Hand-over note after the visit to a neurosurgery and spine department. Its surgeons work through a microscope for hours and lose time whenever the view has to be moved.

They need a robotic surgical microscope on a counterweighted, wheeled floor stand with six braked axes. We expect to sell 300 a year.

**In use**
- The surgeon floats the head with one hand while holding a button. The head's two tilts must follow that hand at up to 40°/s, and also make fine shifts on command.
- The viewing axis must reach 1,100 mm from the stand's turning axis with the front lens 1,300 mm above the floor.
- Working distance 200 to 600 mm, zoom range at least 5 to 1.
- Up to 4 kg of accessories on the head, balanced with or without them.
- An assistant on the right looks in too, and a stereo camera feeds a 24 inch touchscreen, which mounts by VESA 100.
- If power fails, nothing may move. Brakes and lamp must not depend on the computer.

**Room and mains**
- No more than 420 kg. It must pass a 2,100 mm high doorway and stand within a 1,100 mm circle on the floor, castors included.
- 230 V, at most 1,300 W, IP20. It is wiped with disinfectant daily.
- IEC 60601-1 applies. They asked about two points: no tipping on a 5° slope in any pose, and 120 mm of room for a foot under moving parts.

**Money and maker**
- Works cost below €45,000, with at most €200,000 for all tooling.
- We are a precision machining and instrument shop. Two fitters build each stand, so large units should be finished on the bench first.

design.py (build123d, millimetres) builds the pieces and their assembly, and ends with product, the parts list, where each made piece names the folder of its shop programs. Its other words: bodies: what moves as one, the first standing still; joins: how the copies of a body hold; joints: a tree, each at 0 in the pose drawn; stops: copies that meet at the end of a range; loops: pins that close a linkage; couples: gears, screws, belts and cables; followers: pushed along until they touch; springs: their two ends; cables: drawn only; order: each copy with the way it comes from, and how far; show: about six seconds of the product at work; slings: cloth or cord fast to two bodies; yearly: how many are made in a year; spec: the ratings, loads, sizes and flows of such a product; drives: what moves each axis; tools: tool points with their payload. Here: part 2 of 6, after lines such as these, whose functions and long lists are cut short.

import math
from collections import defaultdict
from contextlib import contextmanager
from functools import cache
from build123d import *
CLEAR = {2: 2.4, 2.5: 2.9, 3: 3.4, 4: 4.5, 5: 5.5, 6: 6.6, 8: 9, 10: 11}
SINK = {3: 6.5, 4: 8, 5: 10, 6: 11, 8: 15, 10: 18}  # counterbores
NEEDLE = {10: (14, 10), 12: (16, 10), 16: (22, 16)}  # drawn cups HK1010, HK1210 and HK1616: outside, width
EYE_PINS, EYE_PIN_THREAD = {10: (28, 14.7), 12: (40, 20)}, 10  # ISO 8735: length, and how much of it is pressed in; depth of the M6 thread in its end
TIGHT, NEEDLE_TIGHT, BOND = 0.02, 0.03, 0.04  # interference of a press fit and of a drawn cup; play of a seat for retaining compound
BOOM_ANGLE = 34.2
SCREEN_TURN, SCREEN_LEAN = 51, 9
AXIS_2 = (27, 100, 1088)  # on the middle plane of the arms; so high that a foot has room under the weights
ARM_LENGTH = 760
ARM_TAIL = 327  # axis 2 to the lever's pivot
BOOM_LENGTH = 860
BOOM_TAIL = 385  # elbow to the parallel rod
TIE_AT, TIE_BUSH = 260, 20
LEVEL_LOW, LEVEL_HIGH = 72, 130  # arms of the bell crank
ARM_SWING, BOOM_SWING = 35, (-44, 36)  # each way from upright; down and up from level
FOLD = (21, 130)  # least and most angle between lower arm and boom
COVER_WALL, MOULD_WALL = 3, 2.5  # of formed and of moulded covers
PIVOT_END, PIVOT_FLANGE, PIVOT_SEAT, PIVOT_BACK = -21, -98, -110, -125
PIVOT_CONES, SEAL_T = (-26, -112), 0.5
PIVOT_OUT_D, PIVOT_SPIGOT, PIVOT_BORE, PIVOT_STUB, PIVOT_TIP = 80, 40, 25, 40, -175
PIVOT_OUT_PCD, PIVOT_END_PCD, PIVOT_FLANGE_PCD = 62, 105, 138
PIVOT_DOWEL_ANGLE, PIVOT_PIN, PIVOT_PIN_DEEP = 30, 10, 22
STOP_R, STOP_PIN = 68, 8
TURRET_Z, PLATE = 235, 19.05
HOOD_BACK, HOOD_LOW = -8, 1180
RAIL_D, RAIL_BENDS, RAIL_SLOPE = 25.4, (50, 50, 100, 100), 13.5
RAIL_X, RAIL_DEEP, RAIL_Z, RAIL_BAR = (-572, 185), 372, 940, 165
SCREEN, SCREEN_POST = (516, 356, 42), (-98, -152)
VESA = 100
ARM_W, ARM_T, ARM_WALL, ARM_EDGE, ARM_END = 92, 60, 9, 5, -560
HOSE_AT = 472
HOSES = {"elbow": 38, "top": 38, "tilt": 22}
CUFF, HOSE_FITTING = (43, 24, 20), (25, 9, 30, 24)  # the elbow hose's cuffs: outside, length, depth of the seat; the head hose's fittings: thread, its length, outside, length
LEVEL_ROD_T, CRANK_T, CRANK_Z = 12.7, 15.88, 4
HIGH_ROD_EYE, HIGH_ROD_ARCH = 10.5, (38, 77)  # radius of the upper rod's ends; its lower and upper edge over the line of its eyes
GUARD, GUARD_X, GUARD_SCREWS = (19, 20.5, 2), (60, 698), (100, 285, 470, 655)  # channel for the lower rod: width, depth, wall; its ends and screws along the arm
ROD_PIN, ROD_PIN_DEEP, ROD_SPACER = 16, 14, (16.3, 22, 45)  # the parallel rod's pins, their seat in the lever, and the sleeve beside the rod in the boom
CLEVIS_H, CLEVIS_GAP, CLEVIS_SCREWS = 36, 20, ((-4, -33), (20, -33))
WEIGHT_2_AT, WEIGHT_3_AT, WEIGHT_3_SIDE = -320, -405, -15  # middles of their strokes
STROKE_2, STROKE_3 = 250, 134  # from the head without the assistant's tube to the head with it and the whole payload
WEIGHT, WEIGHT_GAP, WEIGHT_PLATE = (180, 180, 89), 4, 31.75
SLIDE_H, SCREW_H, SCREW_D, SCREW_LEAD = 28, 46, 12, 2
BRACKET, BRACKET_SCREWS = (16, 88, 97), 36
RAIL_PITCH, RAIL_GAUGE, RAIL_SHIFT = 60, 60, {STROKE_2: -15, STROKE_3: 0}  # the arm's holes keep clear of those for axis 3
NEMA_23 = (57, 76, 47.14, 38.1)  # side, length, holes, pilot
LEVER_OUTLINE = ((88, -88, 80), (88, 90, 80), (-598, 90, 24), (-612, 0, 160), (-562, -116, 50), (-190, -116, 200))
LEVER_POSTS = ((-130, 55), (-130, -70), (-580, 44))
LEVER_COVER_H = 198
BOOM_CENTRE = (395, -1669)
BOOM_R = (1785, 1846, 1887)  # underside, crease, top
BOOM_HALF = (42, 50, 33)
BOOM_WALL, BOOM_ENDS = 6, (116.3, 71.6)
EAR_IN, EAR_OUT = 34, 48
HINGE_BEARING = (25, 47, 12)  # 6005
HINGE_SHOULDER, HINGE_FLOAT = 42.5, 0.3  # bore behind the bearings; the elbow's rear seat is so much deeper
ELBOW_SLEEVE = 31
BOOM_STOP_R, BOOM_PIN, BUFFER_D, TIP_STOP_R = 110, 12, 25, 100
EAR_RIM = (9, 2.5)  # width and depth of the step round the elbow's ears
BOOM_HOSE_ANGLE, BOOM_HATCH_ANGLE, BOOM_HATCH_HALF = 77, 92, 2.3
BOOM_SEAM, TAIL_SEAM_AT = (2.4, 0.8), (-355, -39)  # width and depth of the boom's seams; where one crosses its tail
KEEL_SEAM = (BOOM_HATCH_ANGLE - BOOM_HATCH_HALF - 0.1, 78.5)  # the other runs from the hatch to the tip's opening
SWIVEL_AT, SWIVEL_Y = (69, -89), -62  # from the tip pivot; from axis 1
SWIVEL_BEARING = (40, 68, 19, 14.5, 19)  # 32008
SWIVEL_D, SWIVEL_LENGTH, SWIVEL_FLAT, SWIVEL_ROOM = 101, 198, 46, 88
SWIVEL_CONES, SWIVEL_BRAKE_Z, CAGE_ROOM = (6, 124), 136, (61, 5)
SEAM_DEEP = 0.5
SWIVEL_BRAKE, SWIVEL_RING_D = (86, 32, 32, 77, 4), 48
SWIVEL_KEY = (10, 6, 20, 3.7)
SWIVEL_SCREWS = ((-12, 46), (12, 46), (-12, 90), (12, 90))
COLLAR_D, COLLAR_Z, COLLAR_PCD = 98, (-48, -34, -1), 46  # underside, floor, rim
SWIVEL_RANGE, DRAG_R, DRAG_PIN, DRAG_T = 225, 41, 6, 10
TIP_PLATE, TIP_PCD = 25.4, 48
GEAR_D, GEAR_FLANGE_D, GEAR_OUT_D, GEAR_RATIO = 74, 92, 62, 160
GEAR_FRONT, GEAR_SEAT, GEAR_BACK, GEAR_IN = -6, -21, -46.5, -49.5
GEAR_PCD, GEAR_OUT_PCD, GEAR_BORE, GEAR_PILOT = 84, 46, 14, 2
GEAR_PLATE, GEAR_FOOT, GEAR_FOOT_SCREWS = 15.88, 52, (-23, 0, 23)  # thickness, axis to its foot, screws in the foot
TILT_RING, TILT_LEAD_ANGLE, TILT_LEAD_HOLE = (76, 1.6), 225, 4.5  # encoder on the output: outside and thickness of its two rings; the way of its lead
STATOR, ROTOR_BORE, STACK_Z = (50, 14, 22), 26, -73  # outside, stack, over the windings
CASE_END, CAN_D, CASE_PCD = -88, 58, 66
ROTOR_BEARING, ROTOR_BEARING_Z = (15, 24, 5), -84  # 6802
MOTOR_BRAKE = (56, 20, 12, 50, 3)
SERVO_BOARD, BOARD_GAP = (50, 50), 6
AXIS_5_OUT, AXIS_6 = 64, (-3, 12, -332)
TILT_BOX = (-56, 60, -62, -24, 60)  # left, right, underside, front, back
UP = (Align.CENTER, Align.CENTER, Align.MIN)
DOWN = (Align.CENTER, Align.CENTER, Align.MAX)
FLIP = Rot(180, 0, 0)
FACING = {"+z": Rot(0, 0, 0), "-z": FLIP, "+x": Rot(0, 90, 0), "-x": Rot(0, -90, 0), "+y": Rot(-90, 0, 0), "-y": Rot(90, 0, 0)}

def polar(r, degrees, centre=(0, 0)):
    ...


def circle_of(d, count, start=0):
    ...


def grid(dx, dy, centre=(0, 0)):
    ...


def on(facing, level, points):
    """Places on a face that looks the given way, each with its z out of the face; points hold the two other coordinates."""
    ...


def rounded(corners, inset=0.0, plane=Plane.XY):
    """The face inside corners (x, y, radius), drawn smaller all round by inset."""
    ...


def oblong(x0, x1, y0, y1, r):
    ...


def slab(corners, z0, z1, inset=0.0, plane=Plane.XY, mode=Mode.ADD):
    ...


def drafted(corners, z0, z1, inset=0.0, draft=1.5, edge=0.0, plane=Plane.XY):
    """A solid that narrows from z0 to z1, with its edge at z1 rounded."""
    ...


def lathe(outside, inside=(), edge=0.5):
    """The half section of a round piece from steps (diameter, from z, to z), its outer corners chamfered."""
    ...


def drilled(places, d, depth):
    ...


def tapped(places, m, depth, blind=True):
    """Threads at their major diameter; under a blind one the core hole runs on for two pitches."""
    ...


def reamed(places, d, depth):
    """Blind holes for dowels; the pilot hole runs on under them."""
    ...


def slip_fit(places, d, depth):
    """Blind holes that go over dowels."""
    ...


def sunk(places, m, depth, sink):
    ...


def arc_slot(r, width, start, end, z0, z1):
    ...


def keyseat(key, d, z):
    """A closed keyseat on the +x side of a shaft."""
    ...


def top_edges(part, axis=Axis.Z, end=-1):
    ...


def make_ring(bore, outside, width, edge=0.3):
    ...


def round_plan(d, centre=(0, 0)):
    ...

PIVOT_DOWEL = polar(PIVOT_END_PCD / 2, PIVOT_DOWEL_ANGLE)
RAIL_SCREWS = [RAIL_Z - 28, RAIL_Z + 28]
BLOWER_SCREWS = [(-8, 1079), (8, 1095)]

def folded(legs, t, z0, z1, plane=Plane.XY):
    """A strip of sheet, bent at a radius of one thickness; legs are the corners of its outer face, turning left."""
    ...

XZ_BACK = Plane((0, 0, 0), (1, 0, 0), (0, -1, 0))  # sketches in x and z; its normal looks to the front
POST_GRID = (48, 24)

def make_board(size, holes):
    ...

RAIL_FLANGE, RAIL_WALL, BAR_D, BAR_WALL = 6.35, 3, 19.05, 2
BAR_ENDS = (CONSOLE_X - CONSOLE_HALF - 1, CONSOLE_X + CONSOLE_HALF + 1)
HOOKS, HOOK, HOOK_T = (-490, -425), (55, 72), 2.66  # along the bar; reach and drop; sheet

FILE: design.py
def cross_bar(length):
    """A bar whose end at z = 0 is welded to the rail."""
    with BuildPart() as bar:
        revolve(lathe([(BAR_D, 0, length)], [(BAR_D - 2 * BAR_WALL, 0, length)], edge=0), Axis.Z)
    return bar.part


@cache
def make_long_cross_bar():
    return cross_bar(BAR_ENDS[0] - RAIL_X[0] - RAIL_D / 2)


@cache
def make_short_cross_bar():
    return cross_bar(RAIL_X[1] - RAIL_D / 2 - BAR_ENDS[1])


@cache
def make_rail_flange():
    with BuildPart() as flange:
        slab(oblong(-40, 40, -22, 22, 10), 0, RAIL_FLANGE)
        Hole(RAIL_D / 2 + 0.15)
        drilled(on("+z", RAIL_FLANGE, [(z - RAIL_Z, 0) for z in RAIL_SCREWS]), CLEAR[8], RAIL_FLANGE)
    return flange.part


@cache
def make_cable_hook():
    reach, drop = HOOK
    with BuildPart() as hook:
        folded(((-reach, 30 - drop), (-reach, -drop), (0, -drop), (0, 6)), HOOK_T, -16, 16, Plane.YZ)
    return hook.part


# ---- Touchscreen, on a bought post with a friction swivel
SCREEN_UP, SCREEN_OUT = 193, 72


@cache
def make_screen_foot():
    with BuildPart() as foot:
        slab(round_plan(80), 9, 14)
        with Locations(*grid(*POST_GRID)):
            Cylinder(5, 9, align=UP)
        revolve(lathe([(40, 14, 60), (30, 60, 100)], [(20, 14, 100)]), Axis.Z)
        drilled(on("+z", 14, [(0, 0)]), 20, 5)
        drilled(on("+z", 14, grid(*POST_GRID)), CLEAR[4], 14)
    return foot.part


VESA_PLACE = Pos(0, -SCREEN_OUT, SCREEN_UP) * Rot(90 + SCREEN_LEAN, 0, 0)


@cache
def make_screen_swivel():
    with BuildPart() as swivel:
        revolve(lathe([(40, 60, SCREEN_UP + 20)]), Axis.Z)
        slab(oblong(-58, 58, -58, 58, 8), -4, 0, plane=Plane(VESA_PLACE))
        slab(oblong(-16, 16, -20, 16, 4), -SCREEN_OUT + 6, -4, plane=Plane(VESA_PLACE))
        drilled(on("-z", 60, [(0, 0)]), 30.06, 40)
        drilled(on("-z", 60, [(0, 0)]), 20, SCREEN_UP - 45)
        drilled([VESA_PLACE], 14, SCREEN_OUT + 4)
        drilled([VESA_PLACE * p for p in on("+z", 0, grid(VESA, VESA))], CLEAR[4], 4)
    return swivel.part


@cache
def make_touchscreen():
    wide, high, deep = SCREEN
    outline = oblong(-wide / 2, wide / 2, -high / 2, high / 2, 20)
    with BuildPart() as case:
        slab(outline, 0, deep - 22)
        fillet(top_edges(case, end=0), 12)
        slab(outline, deep - 22, deep - 20, inset=1.5)
        slab(outline, deep - 20, deep - 2)
        drilled(on("-z", 0, grid(VESA, VESA)), 4, 10)  # VESA 100
    return case.part


@cache
def make_screen_glass():
    wide, high, deep = SCREEN
    with BuildPart() as glass:
        slab(oblong(-wide / 2, wide / 2, -high / 2, high / 2, 20), deep - 2, deep, inset=2)
        slab(oblong(-wide / 2, wide / 2, -high / 2, high / 2, 0), deep - 0.2, deep, inset=30, mode=Mode.SUBTRACT)
    return glass.part


# ---- Drape blower on the column's side; the origin lies on that side, at the height of the floor
BLOWER_Z, BLOWER_PLATE = (1125, 1241), 12.7
BLOWER_BOX = [(y, z) for y in (-26, 26) for z in (1141, 1165)]


@cache
def make_blower_bracket():
    with BuildPart() as bracket:
        slab(oblong(-38, 38, 1067, HOOD_LOW - 3, 6), 0, BLOWER_PLATE, plane=Plane.YZ)
        sunk(on("+x", BLOWER_PLATE, BLOWER_SCREWS), 5, BLOWER_PLATE, 6)
        drilled(on("+x", BLOWER_PLATE, BLOWER_BOX), CLEAR[4], BLOWER_PLATE)
        drilled(on("-x", 0, BLOWER_BOX), SINK[4], 5)
    return bracket.part


@cache
def make_drape_blower():
    low, top = BLOWER_Z
    with BuildPart() as blower:
        slab(((BLOWER_PLATE, low, 4), (72, low, 10), (92, low + 14, 10), (92, top - 12, 10), (74, top, 10), (BLOWER_PLATE, top, 4)), -38, 38, plane=XZ_BACK)
        chamfer(top_edges(blower, Axis.Y, 0), 3.5)
        drilled(on("-x", BLOWER_PLATE, BLOWER_BOX), 4, 10)
    return blower.part


@cache
def make_blower_spout():
    with BuildPart() as spout:
        with BuildLine() as path:
            FilletPolyline((62, 0, BLOWER_Z[0]), (62, 0, BLOWER_Z[0] - 10), (108, 0, BLOWER_Z[0] - 18), radius=8)
        with BuildSketch(Plane.XY.offset(BLOWER_Z[0])), Locations((62, 0)):
            Circle(7)
            Circle(4.5, mode=Mode.SUBTRACT)
        sweep(path=path.wire())
    return spout.part


# ---- Foot panel
PANEL = (225, 375)
PANEL_SLOPE = Plane((0, -PANEL[1] / 2, 34), (1, 0, 0), (0, -0.14, 1))
PANEL_BUTTONS = [(x, y) for x in (-92, 92) for y in (60, 245, 350)]


@cache
def make_foot_panel():
    x, y = PANEL[0] / 2, PANEL[1] / 2
    with BuildPart() as panel:
        slab(((-y, 0, 4), (y, 0, 4), (y, 34 + 0.14 * 2 * y, 8), (-y, 34, 6)), -x, x, plane=Plane.YZ)
        slab(oblong(-72, 72, -10, 335, 0), -20, 30, plane=PANEL_SLOPE, mode=Mode.SUBTRACT)
        slab(oblong(-72, 72, y - 90, y - 38, 6), 0, 100, mode=Mode.SUBTRACT)  # hand hold
    return panel.part


@cache
def make_foot_rocker():
    with BuildPart() as rocker:
        slab(((4, -20, 0), (215, -20, 0), (215, -8, 3), (128, -10, 10), (110, 2, 8), (92, -10, 10), (4, -10, 3)), -70, 70, plane=Plane.YZ)
    return rocker.part


@cache
def make_foot_button():
    with BuildPart() as button:
        Cylinder(13, 10, align=UP)
        fillet(top_edges(button), 3)
    return button.part


@cache
def make_foot_joystick():
    with BuildPart() as stick:
        revolve(rounded(((0, 0, 0), (16, 0, 0), (8, 14, 0), (8, 30, 0), (22, 32, 3), (22, 42, 6), (0, 45, 0)), plane=Plane.XZ), Axis.Z)
    return stick.part


# ================================================================ Lower arm: x along it from axis 2, z to the front
ARM_HALF = ARM_T / 2
OUTLET_PLACE, OUTLET_SCREWS = Pos(HOSE_AT, 0, ARM_HALF), ((-57, -14), (-57, 14))
HARNESS_SLOT = oblong(HOSE_AT - 44, HOSE_AT + 8, -14, 14, 10)
CRANK_SLOT = oblong(ARM_LENGTH - 62, ARM_LENGTH + 70, 1, ARM_HALF - ARM_WALL, 5)  # for the bell crank
OUTLET_MOUTH = Pos(14, -4, 24) * Rot(0, 0, -25) * FACING["+x"]


def arm_section():
    outline = oblong(-ARM_W / 2, ARM_W / 2, -ARM_HALF, ARM_HALF, 4)
    return outline, oblong(ARM_EDGE - ARM_W / 2, ARM_W / 2 - ARM_EDGE, ARM_WALL - ARM_HALF, ARM_HALF - ARM_WALL, 2)


def bracket_at(stroke):
    return (WEIGHT[0] + stroke) / 2


RAILS = (-RAIL_GAUGE / 2, RAIL_GAUGE / 2)


def rail_holes(stroke):
    each_way = int((bracket_at(stroke) - 20) // RAIL_PITCH)
    return [k * RAIL_PITCH + RAIL_SHIFT[stroke] for k in range(-each_way, each_way + 1)]


def slide_holes(x, y, stroke, ahead=1):
    """Tapped holes of a weight's two rails, and of its two brackets."""
    return [(x + ahead * u, y + v) for u in rail_holes(stroke) for v in RAILS], grid(2 * bracket_at(stroke) + BRACKET[0], 2 * BRACKET_SCREWS, (x, y))


@cache
def make_lower_arm():
    outline, hollow = arm_section()
    front, back = (lambda points: on("+z", ARM_HALF, points)), (lambda points: on("-z", -ARM_HALF, points))
    rail, brackets = slide_holes(WEIGHT_2_AT, 0, STROKE_2, -1)
    with BuildPart() as arm:
        slab(outline, ARM_END, ARM_LENGTH + 50, plane=Plane.YZ)
        slab(hollow, ARM_END, ARM_LENGTH + 50, plane=Plane.YZ, mode=Mode.SUBTRACT)
        slab(((ARM_END, -50, 0), (ARM_LENGTH + 46, -50, 46), (ARM_LENGTH + 46, 50, 46), (ARM_END, 50, 0)), -ARM_HALF, ARM_HALF, mode=Mode.INTERSECT)
        for x, seat, other in ((0, front, back), (-ARM_TAIL, back, front)):
            screws = [(x + u, v) for u, v in circle_of(PIVOT_OUT_PCD, 6, 30)]
            drilled(seat([(x, 0)]), PIVOT_SPIGOT + TIGHT, ARM_WALL)
            drilled(seat(screws), CLEAR[8], ARM_WALL)
            drilled(other(screws), 14, ARM_WALL)  # the screws go in through these
            drilled(seat([(x + STOP_R, 0)]), STOP_PIN - TIGHT, ARM_T)
        drilled(front([(ARM_LENGTH, 0)]), HINGE_BEARING[0] + TIGHT, ARM_T)
        drilled(front([(ARM_LENGTH, 0)]), ELBOW_SLEEVE + TIGHT, ARM_WALL)
        tapped(guard_holes(0), 3, ARM_EDGE, blind=False)
        slab(HARNESS_SLOT, ARM_HALF - ARM_WALL, ARM_HALF, mode=Mode.SUBTRACT)
        drilled(front([(TIE_AT, 0)]), TIE_BUSH - TIGHT, ARM_T)
        for points, m in ((rail, 4), (brackets, 5)):
            tapped(front(points), m, ARM_WALL, blind=False)
        tapped([OUTLET_PLACE * Pos(point) for point in OUTLET_SCREWS], 4, ARM_WALL, blind=False)
        slab(CRANK_SLOT, ARM_W / 2 - ARM_EDGE - 2, ARM_W, plane=XZ_BACK, mode=Mode.SUBTRACT)
    return arm.part


@cache
def make_arm_plug():
    outline, hollow = arm_section()
    with BuildPart() as plug:
        slab(outline, -3, 0)
        slab(hollow, 0, 7, inset=0.1)
        slab(hollow, 0, 7, inset=2.5, mode=Mode.SUBTRACT)
        Hole(7)
    return plug.part


@cache
def make_hose_outlet():
    """Leads the harness out of the lower arm and into the elbow hose; z = 0 lies on the arm."""
    with BuildPart() as outlet:
        slab(((-64, 0, 0), (14, 0, 0), (14, 48, 3), (-24, 48, 14), (-51, 8, 4), (-64, 6, 2)), -32, 32, plane=XZ_BACK)
        slab(((-44, 0, 0), (6, 0, 0), (6, 38, 0), (-22, 38, 10), (-44, 8, 0)), -14, 14, plane=XZ_BACK, mode=Mode.SUBTRACT)
        drilled([OUTLET_MOUTH * Pos(0, 0, 12)], CUFF[0] + 0.2, CUFF[2] + 12)
        sunk(on("+z", 10, OUTLET_SCREWS), 4, 10, 6)
    return outlet.part


ANCHOR_T = -PIVOT_END - 2


@cache
def make_level_anchor():
    """Stands still on the housing of axis 2 (z = 0): carries the lower levelling rod, and ends the arm's swing."""
    post = ANCHOR_T + 2 + ARM_HALF - CRANK_Z
    with BuildPart() as anchor:
        slab(((-62, 62, 62), (26, 62, 50), (88, 16, 24), (88, -44, 40), (52, -80, 30), (-28, -80, 30), (-62, -44, 30)), 0, ANCHOR_T)
        with Locations((LEVEL_LOW, 0, 0)):
            Cylinder(11.5, post, align=UP)
        drilled(on("+z", ANCHOR_T, [(0, 0)]), PIVOT_OUT_D + 1, ANCHOR_T)
        sunk(on("+z", ANCHOR_T, circle_of(PIVOT_END_PCD, 6, 30)), 6, ANCHOR_T, 7)
        drilled(on("+z", ANCHOR_T, [polar(PIVOT_END_PCD / 2, PIVOT_DOWEL_ANGLE + 90)]), PIVOT_PIN + TIGHT, ANCHOR_T)
        reamed(on("+z", post, [(LEVEL_LOW, 0)]), 10, EYE_PINS[10][1])
        arc_slot(STOP_R, STOP_PIN + 0.2, 270 - ARM_SWING + 0.05, 270 + ARM_SWING - 0.05, ANCHOR_T - 12, ANCHOR_T)
    return anchor.part


def link_outline(length, eye, half):
    """A bar along x between two eyes."""
    side = ((-eye, eye, eye), (1.4 * eye, eye, 2 * eye), (2.6 * eye, half, 2 * eye), (length - 2.6 * eye, half, 2 * eye), (length - 1.4 * eye, eye, 2 * eye), (length + eye, eye, eye))
    return [*side, *((x, -y, r) for x, y, r in side[::-1])]


def needle_seats(points, d, thick):
    drilled(on("+z", thick, points), NEEDLE[d][0] - NEEDLE_TIGHT, thick)


@cache
def make_lower_level_rod():
    with BuildPart() as rod:
        slab(link_outline(ARM_LENGTH, 11, 8), 0, LEVEL_ROD_T)
        needle_seats([(0, 0), (ARM_LENGTH, 0)], 10, LEVEL_ROD_T)
    return rod.part


def arch(rise, side):
    """Three points of an edge that rises so far between a rod's eyes, and runs out tangent to them; side is 1 for the upper edge."""
    half, high = BOOM_LENGTH / 2, rise - side * HIGH_ROD_EYE
    x, y, _ = Vector(half, (high**2 - half**2) / (2 * high)).normalized() * (-side * HIGH_ROD_EYE)
    return (x, y), (half, rise), (BOOM_LENGTH - x, y)


@cache
def make_upper_level_rod():
    """Arched, to stay inside the boom, and deepest where the arch bends it most."""
    low, top = (arch(rise, side) for rise, side in zip(HIGH_ROD_ARCH, (-1, 1)))
    with BuildPart() as rod:
        with BuildSketch():
            with BuildLine():
                ThreePointArc(*low)
                ThreePointArc(low[2], (BOOM_LENGTH + HIGH_ROD_EYE, 0), top[2])
                ThreePointArc(*top[::-1])
                ThreePointArc(top[0], (-HIGH_ROD_EYE, 0), low[0])
            make_face()
        extrude(amount=LEVEL_ROD_T)
        needle_seats([(0, 0), (BOOM_LENGTH, 0)], 10, LEVEL_ROD_T)
    return rod.part


LEVEL_ROD_Z = CRANK_Z - LEVEL_ROD_T - 0.3  # the rods' backs
GUARD_Z = LEVEL_ROD_Z + LEVEL_ROD_T / 2


def guard_holes(y):
    return on("-y", y - ARM_W / 2, [(x, GUARD_Z) for x in GUARD_SCREWS])


def guard_section():
    wide, deep, wall = GUARD
    half = ((0, wide / 2, 0.5), (deep, wide / 2, 0.9), (deep, wide / 2 - wall, 0.9), (wall, wide / 2 - wall, 0.5))
    return [(-ARM_W / 2 - y, GUARD_Z + side * z, r) for side in (1, -1) for y, z, r in half[::side]]


@cache
def make_rod_guard():
    """The lower levelling rod runs in this channel over the arm's whole swing, so that no gap opens for a finger."""
    with BuildPart() as guard:
        slab(guard_section(), *GUARD_X, plane=Plane.YZ)
        drilled(guard_holes(-GUARD[2]), CLEAR[3], GUARD[2])
    return guard.part


CRANK_ARM = 11  # half width of the levelling cranks' arms
CRANK_NEEDLE, CRANK_RACE = (30, 37, 12), 17  # HK3012; width of its inner ring


@cache
def make_bell_crank():
    a = CRANK_ARM
    with BuildPart() as crank:
        slab(((-23, -23, 23), (20, -23, 20), (34, -a, 12), (LEVEL_LOW + a, -a, a), (LEVEL_LOW + a, a, a), (26, a, 10), (a, 26, 10), (a, LEVEL_HIGH + a, a), (-a, LEVEL_HIGH + a, a),
              (-a, 34, 12), (-23, 20, 20)), 0, CRANK_T)
        drilled(on("+z", CRANK_T, [(0, 0)]), CRANK_NEEDLE[1] - 2 * TIGHT, CRANK_T)
        drilled(on("-z", 0, [(0, LEVEL_HIGH), (LEVEL_LOW, 0)]), 10 - TIGHT, CRANK_T)
    return crank.part


CROSS_PIN = 8


@cache
def make_tip_lever():
    """Only its cross pin places it on the shaft, so it is free to line up with the shaft's hole."""
    a = CRANK_ARM
    with BuildPart() as lever:
        slab(((-22, -22, 16), (22, -22, 16), (22, 22, 20), (a, 50, 30), (a, LEVEL_HIGH + a, a), (-a, LEVEL_HIGH + a, a), (-a, 50, 30), (-22, 22, 20)), 0, CRANK_T)
        drilled(on("+z", CRANK_T, [(0, 0)]), HINGE_BEARING[0] + TIGHT, CRANK_T)
        drilled(on("+z", CRANK_T, [(0, LEVEL_HIGH)]), 10 - TIGHT, CRANK_T)
        drilled(on("+x", 22, [(0, CRANK_T / 2)]), CROSS_PIN - TIGHT, 44)
    return lever.part


ROD_LENGTH = ARM_LENGTH + ARM_TAIL
ROD_Z = -ARM_HALF - 1.5  # its back
TIE_Z = ARM_HALF + 0.5


@cache
def make_parallel_rod():
    """From the lever (x = 0) up to the boom's tail."""
    with BuildPart() as rod:
        slab(link_outline(ROD_LENGTH, 19, 12.5), 0, PLATE)
        needle_seats([(0, 0), (ROD_LENGTH, 0)], ROD_PIN, PLATE)
        tapped(on("+z", PLATE, [(ARM_TAIL + TIE_AT, 0)]), 10, PLATE, blind=False)
    return rod.part


@cache
def make_rod_clevis():
    """Stands on the lever (z = 0) and reaches over the parallel rod's eye: the pin is in double shear, and shut in at both ends."""
    with BuildPart() as clevis:
        slab(((-17, -46, 5), (33, -46, 5), (33, -21, 3), (-17, -21, 0)), 0, CLEVIS_GAP)
        slab(((-17, -46, 5), (33, -46, 5), (33, -17, 8), (12, 17, 15), (-17, 17, 15)), CLEVIS_GAP, CLEVIS_H)
        slip_fit(on("-z", CLEVIS_GAP, [(0, 0)]), ROD_PIN, 11.5)
        sunk(on("+z", CLEVIS_H, CLEVIS_SCREWS), 8, CLEVIS_H, 9)
    return clevis.part


@cache
def make_tie_link():
    with BuildPart() as link:
        slab(link_outline(BOOM_TAIL, 20, 13), 0, PLATE)
        needle_seats([(0, 0), (BOOM_TAIL, 0)], 12, PLATE)
        drilled(on("+z", PLATE, [(BOOM_TAIL - 75, 0)]), 5, PLATE)
    return link.part


TIE_POST = ARM_HALF - ROD_Z - PLATE


@cache
def make_tie_post():
    with BuildPart() as post:
        revolve(lathe([(10, -16, -3), (7.7, -3, 0), (24, 0, TIE_POST)]), Axis.Z)
        drilled(on("+z", TIE_POST, [(0, 0)]), 12 - TIGHT, EYE_PINS[12][1])
    return post.part


@cache
def make_tie_bush():
    """Goes through both walls of the lower arm, and gives the tie link's pin its whole seat."""
    with BuildPart() as bush:
        revolve(lathe([(TIE_BUSH + TIGHT, -ARM_HALF, ARM_HALF)]), Axis.Z)
        reamed(on("+z", ARM_HALF, [(0, 0)]), 12, EYE_PINS[12][1])
    return bush.part


@cache
def make_tie_cap():
    with BuildPart() as cap:
        Cylinder(24, 12, align=UP)
        fillet(top_edges(cap), 3)
        drilled(on("-z", 0, [(0, 0)]), 22, 9.5)
    return cap.part


# ================================================================ Lever and sliding weights
LEVER_Z = -ARM_HALF + PIVOT_END  # its back


@cache
def make_lever():
    """Lies parallel to the boom, and carries the weight of axis 3 on its back (z = 0)."""
    rail, brackets = slide_holes(WEIGHT_3_AT, WEIGHT_3_SIDE, STROKE_3)
    face = lambda points: on("+z", PLATE, points)
    with BuildPart() as lever:
        slab(LEVER_OUTLINE, 0, PLATE, inset=4)
        drilled(face([(0, 0)]), PIVOT_OUT_D + 1, PLATE)
        sunk(face(circle_of(PIVOT_END_PCD, 6)), 6, PLATE, 7)
        drilled(face([PIVOT_DOWEL]), PIVOT_PIN + TIGHT, PLATE)
        reamed(face([(-BOOM_TAIL, 0)]), ROD_PIN, ROD_PIN_DEEP)
        for points, m in (([(x - BOOM_TAIL, y) for x, y in CLEVIS_SCREWS], 8), (rail, 4), (brackets, 5), (LEVER_POSTS, 8)):
            tapped(face(points), m, PLATE, blind=False)
        arc_slot(STOP_R, STOP_PIN + 0.2, FOLD[0] + 0.05, FOLD[1] - 0.05, PLATE - 12, PLATE)
    return lever.part


def lever_skin(wall):
    return drafted(LEVER_OUTLINE, 0, LEVER_COVER_H + COVER_WALL - wall, inset=wall - 3, draft=3, edge=10 - wall)


@cache
def make_lever_cover():
    with BuildPart() as cover:
        add(lever_skin(0).mirror(Plane.XY))
        add(lever_skin(COVER_WALL).mirror(Plane.XY), mode=Mode.SUBTRACT)
        drilled(on("-z", -LEVER_COVER_H - COVER_WALL, LEVER_POSTS), CLEAR[5], COVER_WALL)
    return cover.part


@cache
def make_cover_post():
    with BuildPart() as post:
        revolve(lathe([(8, -14, -2), (6.2, -2, 0), (15.88, 0, LEVER_COVER_H)], edge=0.4), Axis.Z)
        tapped(on("+z", LEVER_COVER_H, [(0, 0)]), 5, 12)
    return post.part


WEIGHT_COVER_SCREWS = [(x * (bracket_at(STROKE_2) + BRACKET[0] / 2), 0) for x in (-1, 1)]


def weight_skin(wall):
    return drafted(oblong(-bracket_at(STROKE_2) - 33, bracket_at(STROKE_2) + 104, -100, 100, 22), 2, BRACKET[2] + COVER_WALL - wall, inset=wall, draft=3, edge=8 - wall)


@cache
def make_weight_cover():
    with BuildPart() as cover:
        add(weight_skin(0))
        add(weight_skin(COVER_WALL), mode=Mode.SUBTRACT)
        drilled(on("+z", BRACKET[2] + COVER_WALL, WEIGHT_COVER_SCREWS), CLEAR[4], COVER_WALL)
    return cover.part


CARRIAGE_HOLES, STACK_SCREWS = grid(26, 26), grid(130, 130)
CARRIAGE_SCREWS = [(x, y + v) for x, y in CARRIAGE_HOLES for v in RAILS]
WEIGHT_OUTLINE = [(x * WEIGHT[0] / 2, y * WEIGHT[1] / 2, r) for x, y, r in ((-1, -1, 12), (1, -1, 12), (1, 1, 12), (-1, 1, 40))]
WEIGHT_TOP, CARRIAGE_SEAT = WEIGHT_GAP + WEIGHT[2], SLIDE_H + 11.5
NUT = (22, 24)
NUT_SCREW = [(WEIGHT[0] / 2 - NUT[1] / 2, 0)]


@cache
def make_sliding_weight():
    """x along the rail; z = 0 is the face that the rail lies on."""
    long = WEIGHT[0]
    with BuildPart() as weight:
        slab(WEIGHT_OUTLINE, WEIGHT_GAP, WEIGHT_TOP)
        for y in RAILS:
            slab(oblong(-long, long, y - 18, y + 18, 0), 0, SLIDE_H, mode=Mode.SUBTRACT)
        drilled(on("+z", WEIGHT_TOP, CARRIAGE_SCREWS), CLEAR[4], WEIGHT_TOP - SLIDE_H)
        drilled(on("+z", WEIGHT_TOP, CARRIAGE_SCREWS), 8.5, WEIGHT_TOP - CARRIAGE_SEAT)
        tapped(on("+z", WEIGHT_TOP, STACK_SCREWS), 8, 18)
        drilled(on("+x", long / 2, [(0, SCREW_H)]), SCREW_D + 4, long)
        drilled(on("+x", long / 2, [(0, SCREW_H)]), NUT[0] - 2 * TIGHT, NUT[1])
        tapped(on("+z", WEIGHT_TOP, NUT_SCREW), 6, WEIGHT_TOP - SCREW_H, blind=False)
        drilled(on("+z", WEIGHT_TOP, NUT_SCREW), 8.5, WEIGHT_TOP - SCREW_H - 25)
    return weight.part


@cache
def make_weight_plate():
    with BuildPart() as plate:
        slab(WEIGHT_OUTLINE, 0, WEIGHT_PLATE, inset=1)
        drilled(on("+z", WEIGHT_PLATE, STACK_SCREWS), CLEAR[8], WEIGHT_PLATE)
    return plate.part

MOTOR_HOLES = grid(NEMA_23[2], NEMA_23[2], (0, SCREW_H))
SWITCH_AT = (0, 11)
SCREW_BEARING = (12, 28, 8)  # 6001


@cache
def make_slide_bracket():
    """Ends the weight's stroke with its face x = 0, and holds the stepper or the screw's far bearing."""
    thick, wide, high = BRACKET
    with BuildPart() as bracket:
        Box(thick, wide, high, align=(Align.MIN, Align.CENTER, Align.MIN))
        drilled(on("+x", thick, [(0, SCREW_H)]), SCREW_BEARING[1] - TIGHT, thick)
        drilled(on("+x", thick, [(0, SCREW_H)]), NEMA_23[3] + 0.1, 2)  # NEMA 23 pilot
        tapped(on("+x", thick, MOTOR_HOLES), 4, thick, blind=False)
        tapped(on("+x", thick, [SWITCH_AT]), 8, thick, blind=False)  # M8 x 1, IEC 60947-5-2
        sunk(on("+z", high, [(thick / 2, y) for y in (-BRACKET_SCREWS, BRACKET_SCREWS)]), 5, high, high - 32)
        tapped(on("+z", high, [(thick / 2, 0)]), 4, 7)
    return bracket.part


@cache
def make_slide_rail(stroke):
    with BuildPart() as rail:
        slab(((-7.5, 0, 0), (7.5, 0, 0), (7.5, 5, 0), (5.5, 7, 0), (5.5, 10, 0), (7.5, 12, 0), (7.5, 15, 0), (-7.5, 15, 0), (-7.5, 12, 0), (-5.5, 10, 0), (-5.5, 7, 0), (-7.5, 5, 0)),
             5 - bracket_at(stroke), bracket_at(stroke) - 5, plane=Plane.YZ)
        sunk(on("+z", 15, [(x, 0) for x in rail_holes(stroke)]), 4, 15, 5.3)
    return rail.part


@cache
def make_slide_carriage():
    with BuildPart() as carriage:
        slab(oblong(-30.7, 30.7, -17, 17, 2), 4.3, SLIDE_H)
        slab(((-7.55, 0, 0), (7.55, 0, 0), (7.55, 5, 0), (5.55, 7, 0), (5.55, 10, 0), (7.55, 12, 0), (7.55, 15.05, 0), (-7.55, 15.05, 0), (-7.55, 12, 0), (-5.55, 10, 0), (-5.55, 7, 0),
              (-7.55, 5, 0)), -40, 40, plane=Plane.YZ, mode=Mode.SUBTRACT)
        drilled(on("+z", SLIDE_H, CARRIAGE_HOLES), 4, 5)
    return carriage.part


@cache
def make_weight_stepper():
    """NEMA 23; its flange lies on z = 0 and its body above."""
    side, long, holes, pilot = NEMA_23
    with BuildPart() as motor:
        slab(oblong(-side / 2, side / 2, -side / 2, side / 2, 4), 0, 5)
        slab(oblong(-side / 2, side / 2, -side / 2, side / 2, 3), 5, long)
        with Locations((0, 0, 5)), Locations(*grid(side, side)):
            Box(19, 19, long, align=UP, mode=Mode.SUBTRACT)
        Cylinder(pilot / 2, 1.6, align=DOWN)
        drilled(on("+z", 5, grid(holes, holes)), CLEAR[4], 5)
        drilled(on("-z", -1.6, [(0, 0)]), SCREW_D + 0.06, 41.6)
    return motor.part


def screw_length(stroke):
    return 2 * (bracket_at(stroke) + BRACKET[0]) - 4


@cache
def make_weight_screw(stroke):
    with BuildPart() as screw:
        revolve(lathe([(SCREW_D, -screw_length(stroke), 39.9)]), Axis.Z)
    return screw.part


@cache
def make_end_switch():
    with BuildPart() as switch:
        revolve(lathe([(8, 0, 15.5), (12, 15.5, 17)], edge=0.3), Axis.Z)
    return switch.part


# ================================================================ Boom: x from the elbow to the tip pivot, z to the front
BOOM_AXIS = Axis((*BOOM_CENTRE, 0), (0, 0, 1))
BOOM_STOP_OFF = math.degrees(math.asin((CRANK_ARM + BUFFER_D / 2) / BOOM_STOP_R))
BOOM_STOPS = [polar(BOOM_STOP_R, 90 - slope + side * BOOM_STOP_OFF) for side, slope in zip((1, -1), BOOM_SWING)]  # the bell crank ends the boom's slope on buffers at these
BOOM_PIN_END, ACCESS_D = 38, 20
TIP_STOP_AT = polar(TIP_STOP_R, 42, (BOOM_LENGTH, 0))  # the tip lever rests on a pin here until its levelling rod is fitted
BOOM_CLAMPS = [(-112, -4), TIP_STOP_AT]  # holes that it is screwed down by for boring
BOOM_ACCESS = [polar(LEVEL_HIGH, 90 - BOOM_ANGLE, (x, 0)) for x in (0, BOOM_LENGTH)]
INLET_HOLE, INLET_SCREWS = (-101, 19), ((-127, 15), (-84, 33))


def on_boom(r, angle, outward=True):
    """A place on the boom's middle plane, its z along the radius."""
    return Pos(*polar(r, angle, BOOM_CENTRE), 0) * Rot(0, 0, angle) * Rot(0, 90 if outward else -90, 0)


def boom_section(inset=0.0):
    (low, crease, top), (foot, wide, crown) = BOOM_R, BOOM_HALF
    side = ((low, foot, 9), (crease, wide, 8), (top, crown, 9))
    return [(low - 1.2, 0, 0), *side, (top + 1, 0, 0), *((r, -z, f) for r, z, f in side[::-1])], inset


def boom_arc(section, start, end):
    plane = Plane((*BOOM_CENTRE, 0), (*polar(1, end), 0), (*polar(1, end - 90), 0))
    return Solid.revolve(rounded(*section, plane), start - end, BOOM_AXIS)


def both_sides(corners, half, draft=1.5, edge=0.0, inset=0.0):
    """Drafted each way from the parting, z = 0."""
    side = drafted(corners, 0, half, inset, draft, edge)
    return side + side.mirror(Plane.XY)


ELBOW_EAR = ((-79, 58, 4), (-44, -60, 60), (60, -60, 58), (124, 104, 4), (20, 86, 100))
INLET_EAR = ((-151, 55, 4), (-118, -22, 6), (-30, -18, 6), (-40, 84, 4))
TIP_EAR = ((790, 82, 4), (836, -33, 31), (892, -33, 31), (950, 44, 4), (880, 68, 60))
TAIL_PAD, TAIL_HALF = round_plan(52, (-BOOM_TAIL, 0)), EAR_OUT + 3
TAIL_KEEPERS = [side * Pos(13 - BOOM_TAIL, 0, TAIL_HALF) for side in (Pos(), FLIP)]  # their washers lap over the ends of the parallel rod's pin
# Openings for the parallel rod, the lower arm, the fitter's hand and the tip lever; they hold the core
BOOM_OPENINGS = ((((-500, -20, 6), (-440, -175, 6), (-235, -70, 6), (-290, 30, 6), (-400, 28, 6)), EAR_IN),
                 (((-165, -100, 6), (160, -100, 6), (140, 125, 6), (-155, 60, 6)), EAR_IN),
                 (((294, 70, 6), (372, 70, 6), (372, 135, 6), (294, 135, 6)), 22),
                 (((730, -80, 6), (1010, -80, 6), (1010, 64, 6), (745, 110, 6)), EAR_IN))
HATCH_SCREWS = [Pos(0, 0, z) * on_boom(BOOM_R[0] - 1.2, BOOM_HATCH_ANGLE + a, False) for a, z in ((-1.9, -10), (1.9, 10))]


def tail_seam():
    """A groove across both flanks, under the parallel rod's pin."""
    wide, deep = BOOM_SEAM
    with BuildPart() as groove:
        add(Pos(TAIL_SEAM_AT) * Rot(0, 0, -BOOM_ANGLE) * both_sides(oblong(-40, 30, -wide / 4, wide / 4, 0), 60, draft=-1))
        add(boom_arc(boom_section(deep), BOOM_ENDS[0], 112), mode=Mode.SUBTRACT)
    return groove.part


@cache
def boom_body():
    (back, tip), (wide, deep), keel = BOOM_ENDS, BOOM_SEAM, BOOM_R[0] - 1.2
    bead = ((keel - deep, 0, 0), (keel + deep, wide, 0), (keel + deep, -wide, 0))  # the seam along the underside lies on the parting, and so it is raised
    with BuildPart() as body:
        add(boom_arc(boom_section(), back + 1, tip - 1))
        ends = [(*polar(r, a, BOOM_CENTRE), 0) for r, a in ((1500, back), (2400, back), (2400, tip), (1500, tip))]
        add(both_sides(ends, 60), mode=Mode.INTERSECT)
        add(tail_seam(), mode=Mode.SUBTRACT)
        add(boom_arc((bead, 0), *KEEL_SEAM))
        add(both_sides(ELBOW_EAR, EAR_OUT - EAR_RIM[1], edge=3))
        add(both_sides(ELBOW_EAR, EAR_OUT, edge=2, inset=EAR_RIM[0]))
        add(both_sides(INLET_EAR, EAR_OUT - 5, draft=2))
        add(both_sides(TIP_EAR, EAR_OUT, edge=3))
        add(both_sides(TAIL_PAD, TAIL_HALF))
    return body.part


@cache
def boom_core():
    back, tip = BOOM_ENDS
    with BuildPart() as core:
        add(boom_arc(boom_section(BOOM_WALL), back - 0.3, tip - 1.2))
        for z in (EAR_IN, -EAR_OUT):
            for pad in (TAIL_PAD, round_plan(BUFFER_D + 3, BOOM_STOPS[0])):
                slab(pad, z, z + EAR_OUT - EAR_IN, mode=Mode.SUBTRACT)
        for outline, half in BOOM_OPENINGS:
            slab(outline, -half, half)
        with Locations(on_boom(BOOM_R[2] - 12, BOOM_HOSE_ANGLE)):
            Cylinder(HOSES["top"] / 2 + 1, 40, align=UP)
    return core.part


@cache
def make_boom():
    back, hinges = lambda points, z=EAR_OUT + 5: on("-z", -z, points), [(0, 0), (BOOM_LENGTH, 0)]
    with BuildPart() as boom:
        add(boom_body())
        add(boom_core(), mode=Mode.SUBTRACT)
        drilled(back(hinges), HINGE_SHOULDER, 110)
        drilled(on("+z", EAR_OUT, hinges), HINGE_BEARING[1] - TIGHT, HINGE_BEARING[2])
        for hinge, float_by in zip(hinges, (HINGE_FLOAT, 0)):
            drilled(back([hinge], EAR_OUT), HINGE_BEARING[1] - TIGHT, HINGE_BEARING[2] + float_by)
        drilled(back([(-BOOM_TAIL, 0)]), ROD_PIN - TIGHT, 110)
        tapped(TAIL_KEEPERS, 5, TAIL_HALF - EAR_IN, blind=False)
        reamed(back(BOOM_STOPS, EAR_OUT + 2), BOOM_PIN, EAR_OUT + 2 + BOOM_PIN_END)
        drilled(back(BOOM_CLAMPS), STOP_PIN - TIGHT, 110)
        drilled(back(BOOM_ACCESS), ACCESS_D, 30)
        drilled(on("+z", EAR_OUT - 5, [INLET_HOLE]), 22, 12)
        tapped(on("+z", EAR_OUT - 5, INLET_SCREWS), 4, 12, blind=False)
        tapped(HATCH_SCREWS, 4, 10, blind=False)
    return boom.part


@cache
def make_boom_hatch():
    low = BOOM_R[0]
    with BuildPart() as hatch:
        add(boom_arc((((low - 1.3, 0, 0), (low - 0.5, 28, 0), (low - 2.5, 28, 1), (low - 3.8, 0, 0), (low - 2.5, -28, 1), (low - 0.5, -28, 0)), 0), BOOM_HATCH_ANGLE + BOOM_HATCH_HALF, BOOM_HATCH_ANGLE - BOOM_HATCH_HALF))
        drilled([p * Pos(0, 0, 5) for p in HATCH_SCREWS], CLEAR[4], 7)
        drilled([p * Pos(0, 0, 5) for p in HATCH_SCREWS], 8, 3)
    return hatch.part


END_CAP_OUTLINE = [(r - BOOM_R[1], z, radius) for r, z, radius in boom_section()[0]]
END_CAP_PLACE = Plane((*polar(BOOM_R[1], BOOM_ENDS[1], BOOM_CENTRE), 0), (*polar(1, BOOM_ENDS[1]), 0), (*polar(1, BOOM_ENDS[1] - 90), 0)).location * Pos(0, 0, 0.2)


def end_cap_skin():
    return drafted(END_CAP_OUTLINE, 0, 3.4, draft=2)


@cache
def make_boom_end_cap():
    with BuildPart() as cap:
        add(end_cap_skin())
        add(drafted(END_CAP_OUTLINE, 0, -8, BOOM_WALL + 0.1, 1))
        add(drafted(END_CAP_OUTLINE, -8, 0, BOOM_WALL + 2, 1), mode=Mode.SUBTRACT)
    return cap.part


INLET_MOUTH = Pos(-94, -16, EAR_OUT + 42) * Rot(0, 0, 12) * Rot(-50, 0, 0) * FACING["-y"]


@cache
def make_hose_inlet():
    """Takes the elbow hose into the boom."""
    low = EAR_OUT - 5
    with BuildPart() as inlet:
        slab(((-140, 20, 5), (-116, -23, 5), (-66, -19, 5), (-79, 43, 5)), low, low + 46)
        fillet(top_edges(inlet), 4)
        with Locations(INLET_MOUTH):
            Cylinder(CUFF[0] / 2 + 2.5, 32, align=DOWN)
        drilled(on("-z", low, [INLET_HOLE]), 22, 24)
        drilled([INLET_MOUTH * Pos(0, 0, 12)], CUFF[0] + 0.2, CUFF[2] + 12)
        drilled([INLET_MOUTH], 28, 46)
        sunk(on("+z", low + 46, INLET_SCREWS), 4, 46, 38)
    return inlet.part


HINGE_THREAD, HINGE_NUT = 20, (20, 32, 6)
HINGE_END = -EAR_OUT - 8


def hinge_steps(top):
    """The end of a pin that its locknut sits on, and its journal."""
    return [(HINGE_THREAD, HINGE_END, -EAR_OUT - 1), (18.4, -EAR_OUT - 1, 1 - EAR_OUT), (HINGE_BEARING[0] - 0.01, 1 - EAR_OUT, top)]


@cache
def make_elbow_pin():
    with BuildPart() as pin:
        revolve(lathe([*hinge_steps(EAR_OUT), (31.75, EAR_OUT, EAR_OUT + 5)]), Axis.Z)
    return pin.part


def hinge_cap(r):
    with BuildPart() as cap:
        revolve(rounded(((18, 0, 0), (r, 0, 0), (r, 9.5, 3), (r / 2, 13, 60), (0, 13, 0), (0, 9.5, 0), (18, 9.5, 0)), plane=Plane.XZ), Axis.Z)
    return cap.part


@cache
def make_elbow_cap():
    return hinge_cap(39.5)


@cache
def make_tip_cap():
    return hinge_cap(29)


def spacer(length, d=31.75):
    with BuildPart() as sleeve:
        revolve(lathe([(d, 0, length)], [(HINGE_BEARING[0] + 0.2, 0, length)], edge=0.3), Axis.Z)
    return sleeve.part


BEARING_Z = EAR_OUT - HINGE_BEARING[2]
RACE_Z = CRANK_Z - 0.05
SPACERS = {"Elbow spacer": BEARING_Z - ARM_HALF, "Crank spacer": RACE_Z + ARM_HALF - ARM_WALL, "Elbow sleeve": BEARING_Z - RACE_Z - CRANK_RACE}


@cache
def make_elbow_spacer():
    return spacer(SPACERS["Elbow spacer"])


@cache
def make_crank_spacer():
    """Lies between the lower arm's back wall and the bell crank's inner ring."""
    return spacer(SPACERS["Crank spacer"], 44.45)


@cache
def make_elbow_sleeve():
    """Slides through the lower arm's front wall onto the inner ring: the locknut draws on a solid stack, whatever the width of the arm's hollow."""
    with BuildPart() as sleeve:
        revolve(lathe([(ELBOW_SLEEVE - 0.01, 0, SPACERS["Elbow sleeve"])], [(HINGE_BEARING[0] + TIGHT, 0, SPACERS["Elbow sleeve"])], edge=0.3), Axis.Z)
    return sleeve.part


# ================================================================ Tip: x level, y up, z to the front, from the tip pivot
TIP_FRONT = AXIS_2[1] - SWIVEL_Y - SWIVEL_FLAT
TIP_BACK, TIP_AXIS = TIP_FRONT - TIP_PLATE, TIP_FRONT + SWIVEL_FLAT
TIP_FLANGE, TIP_LEFT = 9, -35.5
TIP_PINS, TIP_PIN_DEEP = circle_of(TIP_PCD, 2, 90), 12
TIP_SCREWS = [(SWIVEL_AT[0] + x, SWIVEL_AT[1] + z) for x, z in SWIVEL_SCREWS]
TIP_COVER_SCREWS = [(y, TIP_BACK + TIP_PLATE / 2) for y in (-38, 0)]


@cache
def make_tip_shaft():
    neck = TIP_BACK - TIP_FLANGE
    with BuildPart() as shaft:
        revolve(lathe([*hinge_steps(EAR_OUT), (31.5, EAR_OUT, EAR_OUT + 2), (34, EAR_OUT + 2, neck), (62, neck, TIP_BACK), (20 - 0.03, TIP_BACK, TIP_BACK + 5)]), Axis.Z)
        drilled(on("+z", TIP_BACK, circle_of(TIP_PCD, 4, 45)), CLEAR[6], TIP_FLANGE)
        drilled(on("+z", TIP_BACK, TIP_PINS), 6 + TIGHT, TIP_FLANGE)
        drilled(on("+x", 13, [(0, CRANK_Z + CRANK_T / 2)]), CROSS_PIN - TIGHT, 26)
    return shaft.part


@cache
def make_tip_bracket():
    with BuildPart() as bracket:
        slab(oblong(TIP_LEFT, SWIVEL_AT[0] + 22, -54, 33, 6), TIP_BACK, TIP_FRONT)
        back = lambda points: on("-z", TIP_BACK, points)
        drilled(back([(0, 0)]), 20 + TIGHT, TIP_PLATE)
        tapped(back(circle_of(TIP_PCD, 4, 45)), 6, 14)
        reamed(back(TIP_PINS), 6, TIP_PIN_DEEP)
        sunk(back(TIP_SCREWS), 6, TIP_PLATE, 10.4)
        tapped(on("-x", TIP_LEFT, TIP_COVER_SCREWS), 4, 9)
    return bracket.part


def tip_skin(wall):
    outline = ((-52, 58, 5), (104, 58, 5), (104, 150, 40), (92, TIP_AXIS + 38, 7), (-56, TIP_AXIS + 38, 8), (-74, TIP_AXIS + 8, 8))
    return drafted(outline, SWIVEL_AT[0] + 24, TIP_LEFT - MOULD_WALL + wall, wall - 1.2, 1, 4.5 - wall, Plane.YZ)


@cache
def make_tip_cover():
    r = SWIVEL_D / 2 + 0.4
    with BuildPart() as cover:
        add(tip_skin(0))
        add(tip_skin(MOULD_WALL), mode=Mode.SUBTRACT)
        slab(((SWIVEL_AT[0] - r, TIP_AXIS - r, r - 1), (120, TIP_AXIS - r - 2, 0), (120, TIP_AXIS + r + 2, 0), (SWIVEL_AT[0] - r, TIP_AXIS + r, r - 1)), -130, 130, plane=XZ_BACK, mode=Mode.SUBTRACT)
        slab(((-18, -18, 17), (120, -20, 0), (120, 20, 0), (-18, 18, 17)), 50, 70, mode=Mode.SUBTRACT)  # goes over the shaft's neck
        drilled(on("-x", TIP_LEFT - MOULD_WALL, TIP_COVER_SCREWS), CLEAR[4], MOULD_WALL)
    return cover.part


# ================================================================ Axis 4
SWIVEL_CUPS = (SWIVEL_CONES[0] + SWIVEL_BEARING[2], SWIVEL_CONES[1] - SWIVEL_BEARING[2])
SWIVEL_KEY_Z = SWIVEL_BRAKE_Z + SWIVEL_BRAKE[1] / 2
SWIVEL_THREAD = (SWIVEL_CONES[1] - 1, SWIVEL_BRAKE_Z - 1)
DRAG_Z, DRIVER_Z = -DRAG_T - 0.2, -17
DRAG_SWING = SWIVEL_RANGE - 180 + math.degrees(math.asin(DRAG_PIN / DRAG_R))
CAP_SCREWS = [Rot(0, 0, a) * on("+x", SWIVEL_D / 2, [(0, SWIVEL_LENGTH - 6)])[0] for a in (30, 150)]
FOOT_SCREWS = [(x, GEAR_SEAT - GEAR_PLATE / 2) for x in GEAR_FOOT_SCREWS]
COLLAR_SCREWS = [(x, AXIS_5_OUT + z) for x, z in FOOT_SCREWS]


@cache
def make_swivel_housing():
    seat, (low, high), (cage, room), r = SWIVEL_BEARING[1] - TIGHT, SWIVEL_CUPS, CAGE_ROOM, SWIVEL_D / 2
    with BuildPart() as housing:
        revolve(lathe([(SWIVEL_D, 0, SWIVEL_LENGTH)], [(seat, 0, low), (cage, low, low + room), (50, low + room, high - room), (cage, high - room, high), (seat, high, SWIVEL_BRAKE_Z),
                                                       (SWIVEL_ROOM, SWIVEL_BRAKE_Z, SWIVEL_LENGTH)]), Axis.Z)
        slab(((0, SEAM_DEEP - r, 0), (-2 * SEAM_DEEP, -r - SEAM_DEEP, 0), (2 * SEAM_DEEP, -r - SEAM_DEEP, 0)), 0, SWIVEL_LENGTH, mode=Mode.SUBTRACT)  # seam down its front
        slab(oblong(-30, 30, SWIVEL_FLAT, 60, 0), 33, 124, mode=Mode.SUBTRACT)
        tapped(on("+y", SWIVEL_FLAT, SWIVEL_SCREWS), 6, 12)
        tapped(on("+z", SWIVEL_BRAKE_Z, circle_of(SWIVEL_BRAKE[3], 4, 45)), 4, 10)
        reamed(on("-z", 0, [(-DRAG_R, 0)]), DRAG_PIN, 14)
        tapped(CAP_SCREWS, 4, 8, blind=False)
    return housing.part


@cache
def make_swivel_shaft():
    bore, (start, end), floor, shoulder = SWIVEL_BEARING[0], SWIVEL_THREAD, COLLAR_Z[1], SWIVEL_CONES[0] - SEAL_T
    with BuildPart() as shaft:
        revolve(lathe([(26 - 0.03, floor - 5, floor), (62, floor, DRAG_Z), (50, DRAG_Z, shoulder), (bore + TIGHT, shoulder, start - 3), (bore - 2.4, start - 3, start), (bore, start, end),
                       (SWIVEL_BRAKE[2] - BOND, end, 182)], [(20, floor - 5, 182)]), Axis.Z)
        tapped(on("-z", floor, circle_of(COLLAR_PCD, 4, 45)), 6, 13)
        reamed(on("+x", 31, [(0, DRIVER_Z)]), DRAG_PIN, 16)
        keyseat(SWIVEL_KEY, SWIVEL_BRAKE[2], SWIVEL_KEY_Z)
    return shaft.part


@cache
def make_drag_ring():
    """Is dragged along by the shaft for the last part of its travel, so that the swivel turns more than once."""
    with BuildPart() as ring:
        revolve(lathe([(2 * DRAG_R + 10, 0, DRAG_T)], [(50.1, 0, DRAG_T)]), Axis.Z)
        arc_slot(DRAG_R, DRAG_PIN + 0.2, 180 - DRAG_SWING + 0.1, 180 + DRAG_SWING - 0.1, 3, DRAG_T)
        drilled(on("+z", DRAG_T, [(DRAG_R, 0)]), DRAG_PIN - TIGHT, DRAG_T)
    return ring.part


@cache
def make_swivel_collar():
    low, floor, rim = COLLAR_Z
    with BuildPart() as collar:
        revolve(lathe([(COLLAR_D, low, rim)], [(26 + TIGHT, low, floor), (COLLAR_D - 3.6, floor, rim)], edge=0.4), Axis.Z)
        sunk(on("-z", low, circle_of(COLLAR_PCD, 4, 45)), 6, floor - low, 6.5)
        sunk(on("+z", floor, COLLAR_SCREWS), 5, floor - low, 6)
    return collar.part


@cache
def make_swivel_cap():
    r, spigot = SWIVEL_D / 2, SWIVEL_ROOM / 2 - 0.05
    with BuildPart() as cap:
        revolve(rounded(((spigot - 4, -12, 0), (spigot - 0.5, -12, 0), (spigot, -11.5, 0), (spigot, 0, 0), (r, 0, 0), (r, 8, 6), (19.2, 8, 0), (19.2, 2, 0), (spigot - 4, 2, 0)), plane=Plane.XZ), Axis.Z)
    return cap.part


# ================================================================ Tilt drive of axes 5 and 6
GEAR_SCREWS = circle_of(GEAR_PCD, 8, 22.5)
GEAR_PLATE_BACK = GEAR_SEAT - GEAR_PLATE
GEAR_PLATE_R = GEAR_FLANGE_D / 2 + 2
BRAKE_BACK = CASE_END - MOTOR_BRAKE[1]
SHAFT_END = BRAKE_BACK - BOARD_GAP + 2.5
SERVO_HOLES = tuple(circle_of(MOTOR_BRAKE[3], 4, 45))
CASE_FLANGE, GEAR_SINK = 8, 3.5
TILT_LEAD = polar(GEAR_PCD / 2, TILT_LEAD_ANGLE)


@cache
def make_gear_housing():
    with BuildPart() as housing:
        revolve(lathe([(STATOR[0] - 0.03, GEAR_IN, GEAR_BACK), (GEAR_D - 0.03, GEAR_BACK, GEAR_SEAT), (GEAR_FLANGE_D, GEAR_SEAT, GEAR_FRONT)],
                      [(30.1, GEAR_IN, -20.1), (GEAR_OUT_D + 0.1, -20.1, GEAR_FRONT)]), Axis.Z)
        sunk(on("+z", GEAR_FRONT, GEAR_SCREWS), 3, GEAR_FRONT - GEAR_SEAT, GEAR_SINK)
        drilled(on("+z", GEAR_FRONT, [TILT_LEAD]), TILT_LEAD_HOLE, GEAR_FRONT - GEAR_SEAT)
        drilled(on("-z", GEAR_BACK, circle_of(CASE_PCD, 4)), 3, 10)
    return housing.part


@cache
def make_gear_output():
    with BuildPart() as output:
        revolve(lathe([(GEAR_OUT_D, -20, 0)]), Axis.Z)
        drilled(on("+z", 0, circle_of(GEAR_OUT_PCD, 6)), 5, 11)
    return output.part


@cache
def make_tilt_encoder_reader():
    """Lies on the gear's flange, round its output; the lead leaves under its tab."""
    outside, thick = TILT_RING
    with BuildPart() as reader:
        Cylinder(outside / 2, thick, align=UP)
        with Locations(Rot(0, 0, TILT_LEAD_ANGLE) * Pos(GEAR_PCD / 2 - 3, 0, 0)):
            Box(12, 10, thick, align=UP)
        Hole(GEAR_OUT_D / 2 + 1)
    return reader.part


@cache
def make_wave_generator():
    return make_ring(GEAR_BORE, 30, -20.2 - GEAR_IN)


@cache
def make_gear_plate():
    """Holds a tilt gear by its flange, and stands on its foot at +y."""
    r = GEAR_PLATE_R
    with BuildPart() as plate:
        slab(((-r, -r, r - 5), (r, -r, r - 5), (r, 22, 30), (31, 40, 10), (31, GEAR_FOOT, 1), (-31, GEAR_FOOT, 1), (-31, 40, 10), (-r, 22, 30)), GEAR_PLATE_BACK, GEAR_SEAT)
        drilled(on("+z", GEAR_SEAT, [(0, 0)]), GEAR_D + TIGHT, GEAR_PLATE)
        tapped(on("+z", GEAR_SEAT, GEAR_SCREWS), 3, GEAR_PLATE, blind=False)
        drilled(on("+z", GEAR_SEAT, [TILT_LEAD]), TILT_LEAD_HOLE, GEAR_PLATE)
        tapped(on("+y", GEAR_FOOT, FOOT_SCREWS), 5, 10)
        tapped(on("-y", -r, FOOT_SCREWS[1:2]), 4, 8)
    return plate.part


@cache
def make_motor_case():
    flange = GEAR_BACK - CASE_FLANGE
    with BuildPart() as case:
        revolve(lathe([(CAN_D, CASE_END, flange), (GEAR_D - 1, flange, GEAR_BACK)],
                      [(21, CASE_END, ROTOR_BEARING_Z), (ROTOR_BEARING[1] - TIGHT / 2, ROTOR_BEARING_Z, ROTOR_BEARING_Z + ROTOR_BEARING[2]),
                       (STATOR[0] - 2, ROTOR_BEARING_Z + ROTOR_BEARING[2], STACK_Z), (STATOR[0] + 0.04, STACK_Z, GEAR_BACK)], edge=0.4), Axis.Z)
        drilled(on("-z", flange, circle_of(CASE_PCD, 4)), CLEAR[3], CASE_FLANGE)
        tapped(on("-z", CASE_END, SERVO_HOLES), 3, 6)
        drilled(on("+y", CAN_D / 2, [(0, STACK_Z - 3)]), 5, 6)  # motor leads
    return case.part


@cache
def make_stator():
    outside, stack, long = STATOR
    over = (long - stack) / 2
    with BuildPart() as stator:
        revolve(lathe([(outside - 4, -over, 0), (outside, 0, stack), (outside - 4, stack, stack + over)], [(35, -over, stack + over)]), Axis.Z)
    return stator.part


@cache
def make_rotor_shaft():
    top, seat = STACK_Z + STATOR[1], ROTOR_BEARING_Z + ROTOR_BEARING[2]
    with BuildPart() as shaft:
        revolve(lathe([(MOTOR_BRAKE[2] - BOND, SHAFT_END, CASE_END + 1), (ROTOR_BEARING[0] + TIGHT / 2, CASE_END + 1, seat), (17.5, seat, STACK_Z), (ROTOR_BORE - 0.04, STACK_Z, top), (28, top, GEAR_IN),
                       (GEAR_BORE + TIGHT, GEAR_IN, -26)], edge=0.4), Axis.Z)
        drilled(on("-z", SHAFT_END, [(0, 0)]), 6.1, 3)  # for the encoder's magnet
    return shaft.part


def make_servo_board():
    return make_board(SERVO_BOARD, SERVO_HOLES)


# ================================================================ Suspension: x to the right, y to the back, z up, from axis 5
def box_skin(wall):
    """The tilt housing's cover with its nose, or the room in it."""
    _, _, low, front, back = TILT_BOX
    top = GEAR_FOOT - 0.5
    nose = [(front + 8, (-46, 34, low + 6, top - 2)), (-72, (-44, 33, -42, top - 3)), (-130, (-42, 32, -20, top - 4))]
    with BuildPart() as skin:
        loft([rounded(BOX_OUTLINE, inset, XZ_BACK.offset(-y)) for y, inset in ((back, wall), (front + 3 + wall / 2, wall + 1.1), (front + wall, 4 + wall / 2))], ruled=True)
        loft([rounded(oblong(*size, 7), wall, XZ_BACK.offset(-y - wall * (y == nose[-1][0]))) for y, size in nose], ruled=True)
        fillet(top_edges(skin, Axis.Y, 0), 4 - wall)
    return skin.part


TILT_HOSE = (2, 18)
BOX_SCREW = Pos(COLLAR_SCREWS[1]) * Pos(0, 0, TILT_BOX[2] + 0.4) * FLIP
BOX_HOLES = ((BOX_SCREW * Pos(0, 0, 1), CLEAR[4], 5), (on("+x", TILT_BOX[1] + 1, [TILT_HOSE])[0], HOSES["tilt"] + 0.5, 9))  # place, diameter, depth
BOX_OUTLINE = ((TILT_BOX[0], GEAR_FOOT - 0.5, 7), (TILT_BOX[0], -20, 120), (TILT_BOX[0] + 8, TILT_BOX[2], 9), (TILT_BOX[1] - 8, TILT_BOX[2], 9), (TILT_BOX[1], 8, 60), (TILT_BOX[1] - 8, GEAR_FOOT - 0.5, 9))


@cache
def make_tilt_cover():
    plate, floor = AXIS_5_OUT + GEAR_PLATE_BACK, TILT_BOX[2] - 1
    ends = ((plate + 20, 0.6, -0.2), (plate - 70, 1.4, 0.7))  # y, half thickness, rise
    with BuildPart() as cover:
        add(box_skin(0))
        add(box_skin(MOULD_WALL), mode=Mode.SUBTRACT)
        for x in (-4.2, 4.2):  # the screw draws these ribs against the gear plate
            add(Solid.make_loft([rounded(oblong(x - half, x + half, floor, rise - GEAR_PLATE_R, 0), plane=XZ_BACK.offset(-y)).outer_wire() for y, half, rise in ends], ruled=True) & box_skin(1))
        slab(((-32, -16, 14), (32, -16, 14), (33.5, 90, 0), (-33.5, 90, 0)), 45, 60, mode=Mode.SUBTRACT)  # goes on past the gear plate
        for place, d, depth in BOX_HOLES:
            drilled([place], d, depth)
    return cover.part


@cache
def make_tilt_cover_back():
    r = GEAR_PLATE_R + 0.6
    with BuildPart() as back:
        slab(BOX_OUTLINE, 0, MOULD_WALL, inset=MOULD_WALL + 0.1)
        slab(((-r, -r, r - 5), (r, -r, r - 5), (r, 22, 30), (33, 41, 10), (33, 60, 0), (-33, 60, 0), (-33, 41, 10), (-r, 22, 30)), 0, MOULD_WALL, mode=Mode.SUBTRACT)
    return back.part


# ---- Cranked arm: x to the right, y up, z to the front, its face on z = 0
CRANK_FRONT, CRANK_PARTING = AXIS_5_OUT - GEAR_PILOT, -4
CRANK_FOOT = [(AXIS_6[0] + z, AXIS_6[2] + x) for x, z in FOOT_SCREWS]
EAR_SCREWS, MOTOR_COVER_SCREWS = ((-122, -6), (-104, -52)), ((-152, -311), (-152, -331))
EAR_H, EAR_BUTTON, TAPPING_HOLE = 25, (-116, -10), 3.1
CRANK_STEP = ((-128, -66, 4), (-96, -66, 4), (-120, -150, 4), (-160, -200, 4), (-190, -214, 4), (-220, -180, 10), (-186, -124, 260))
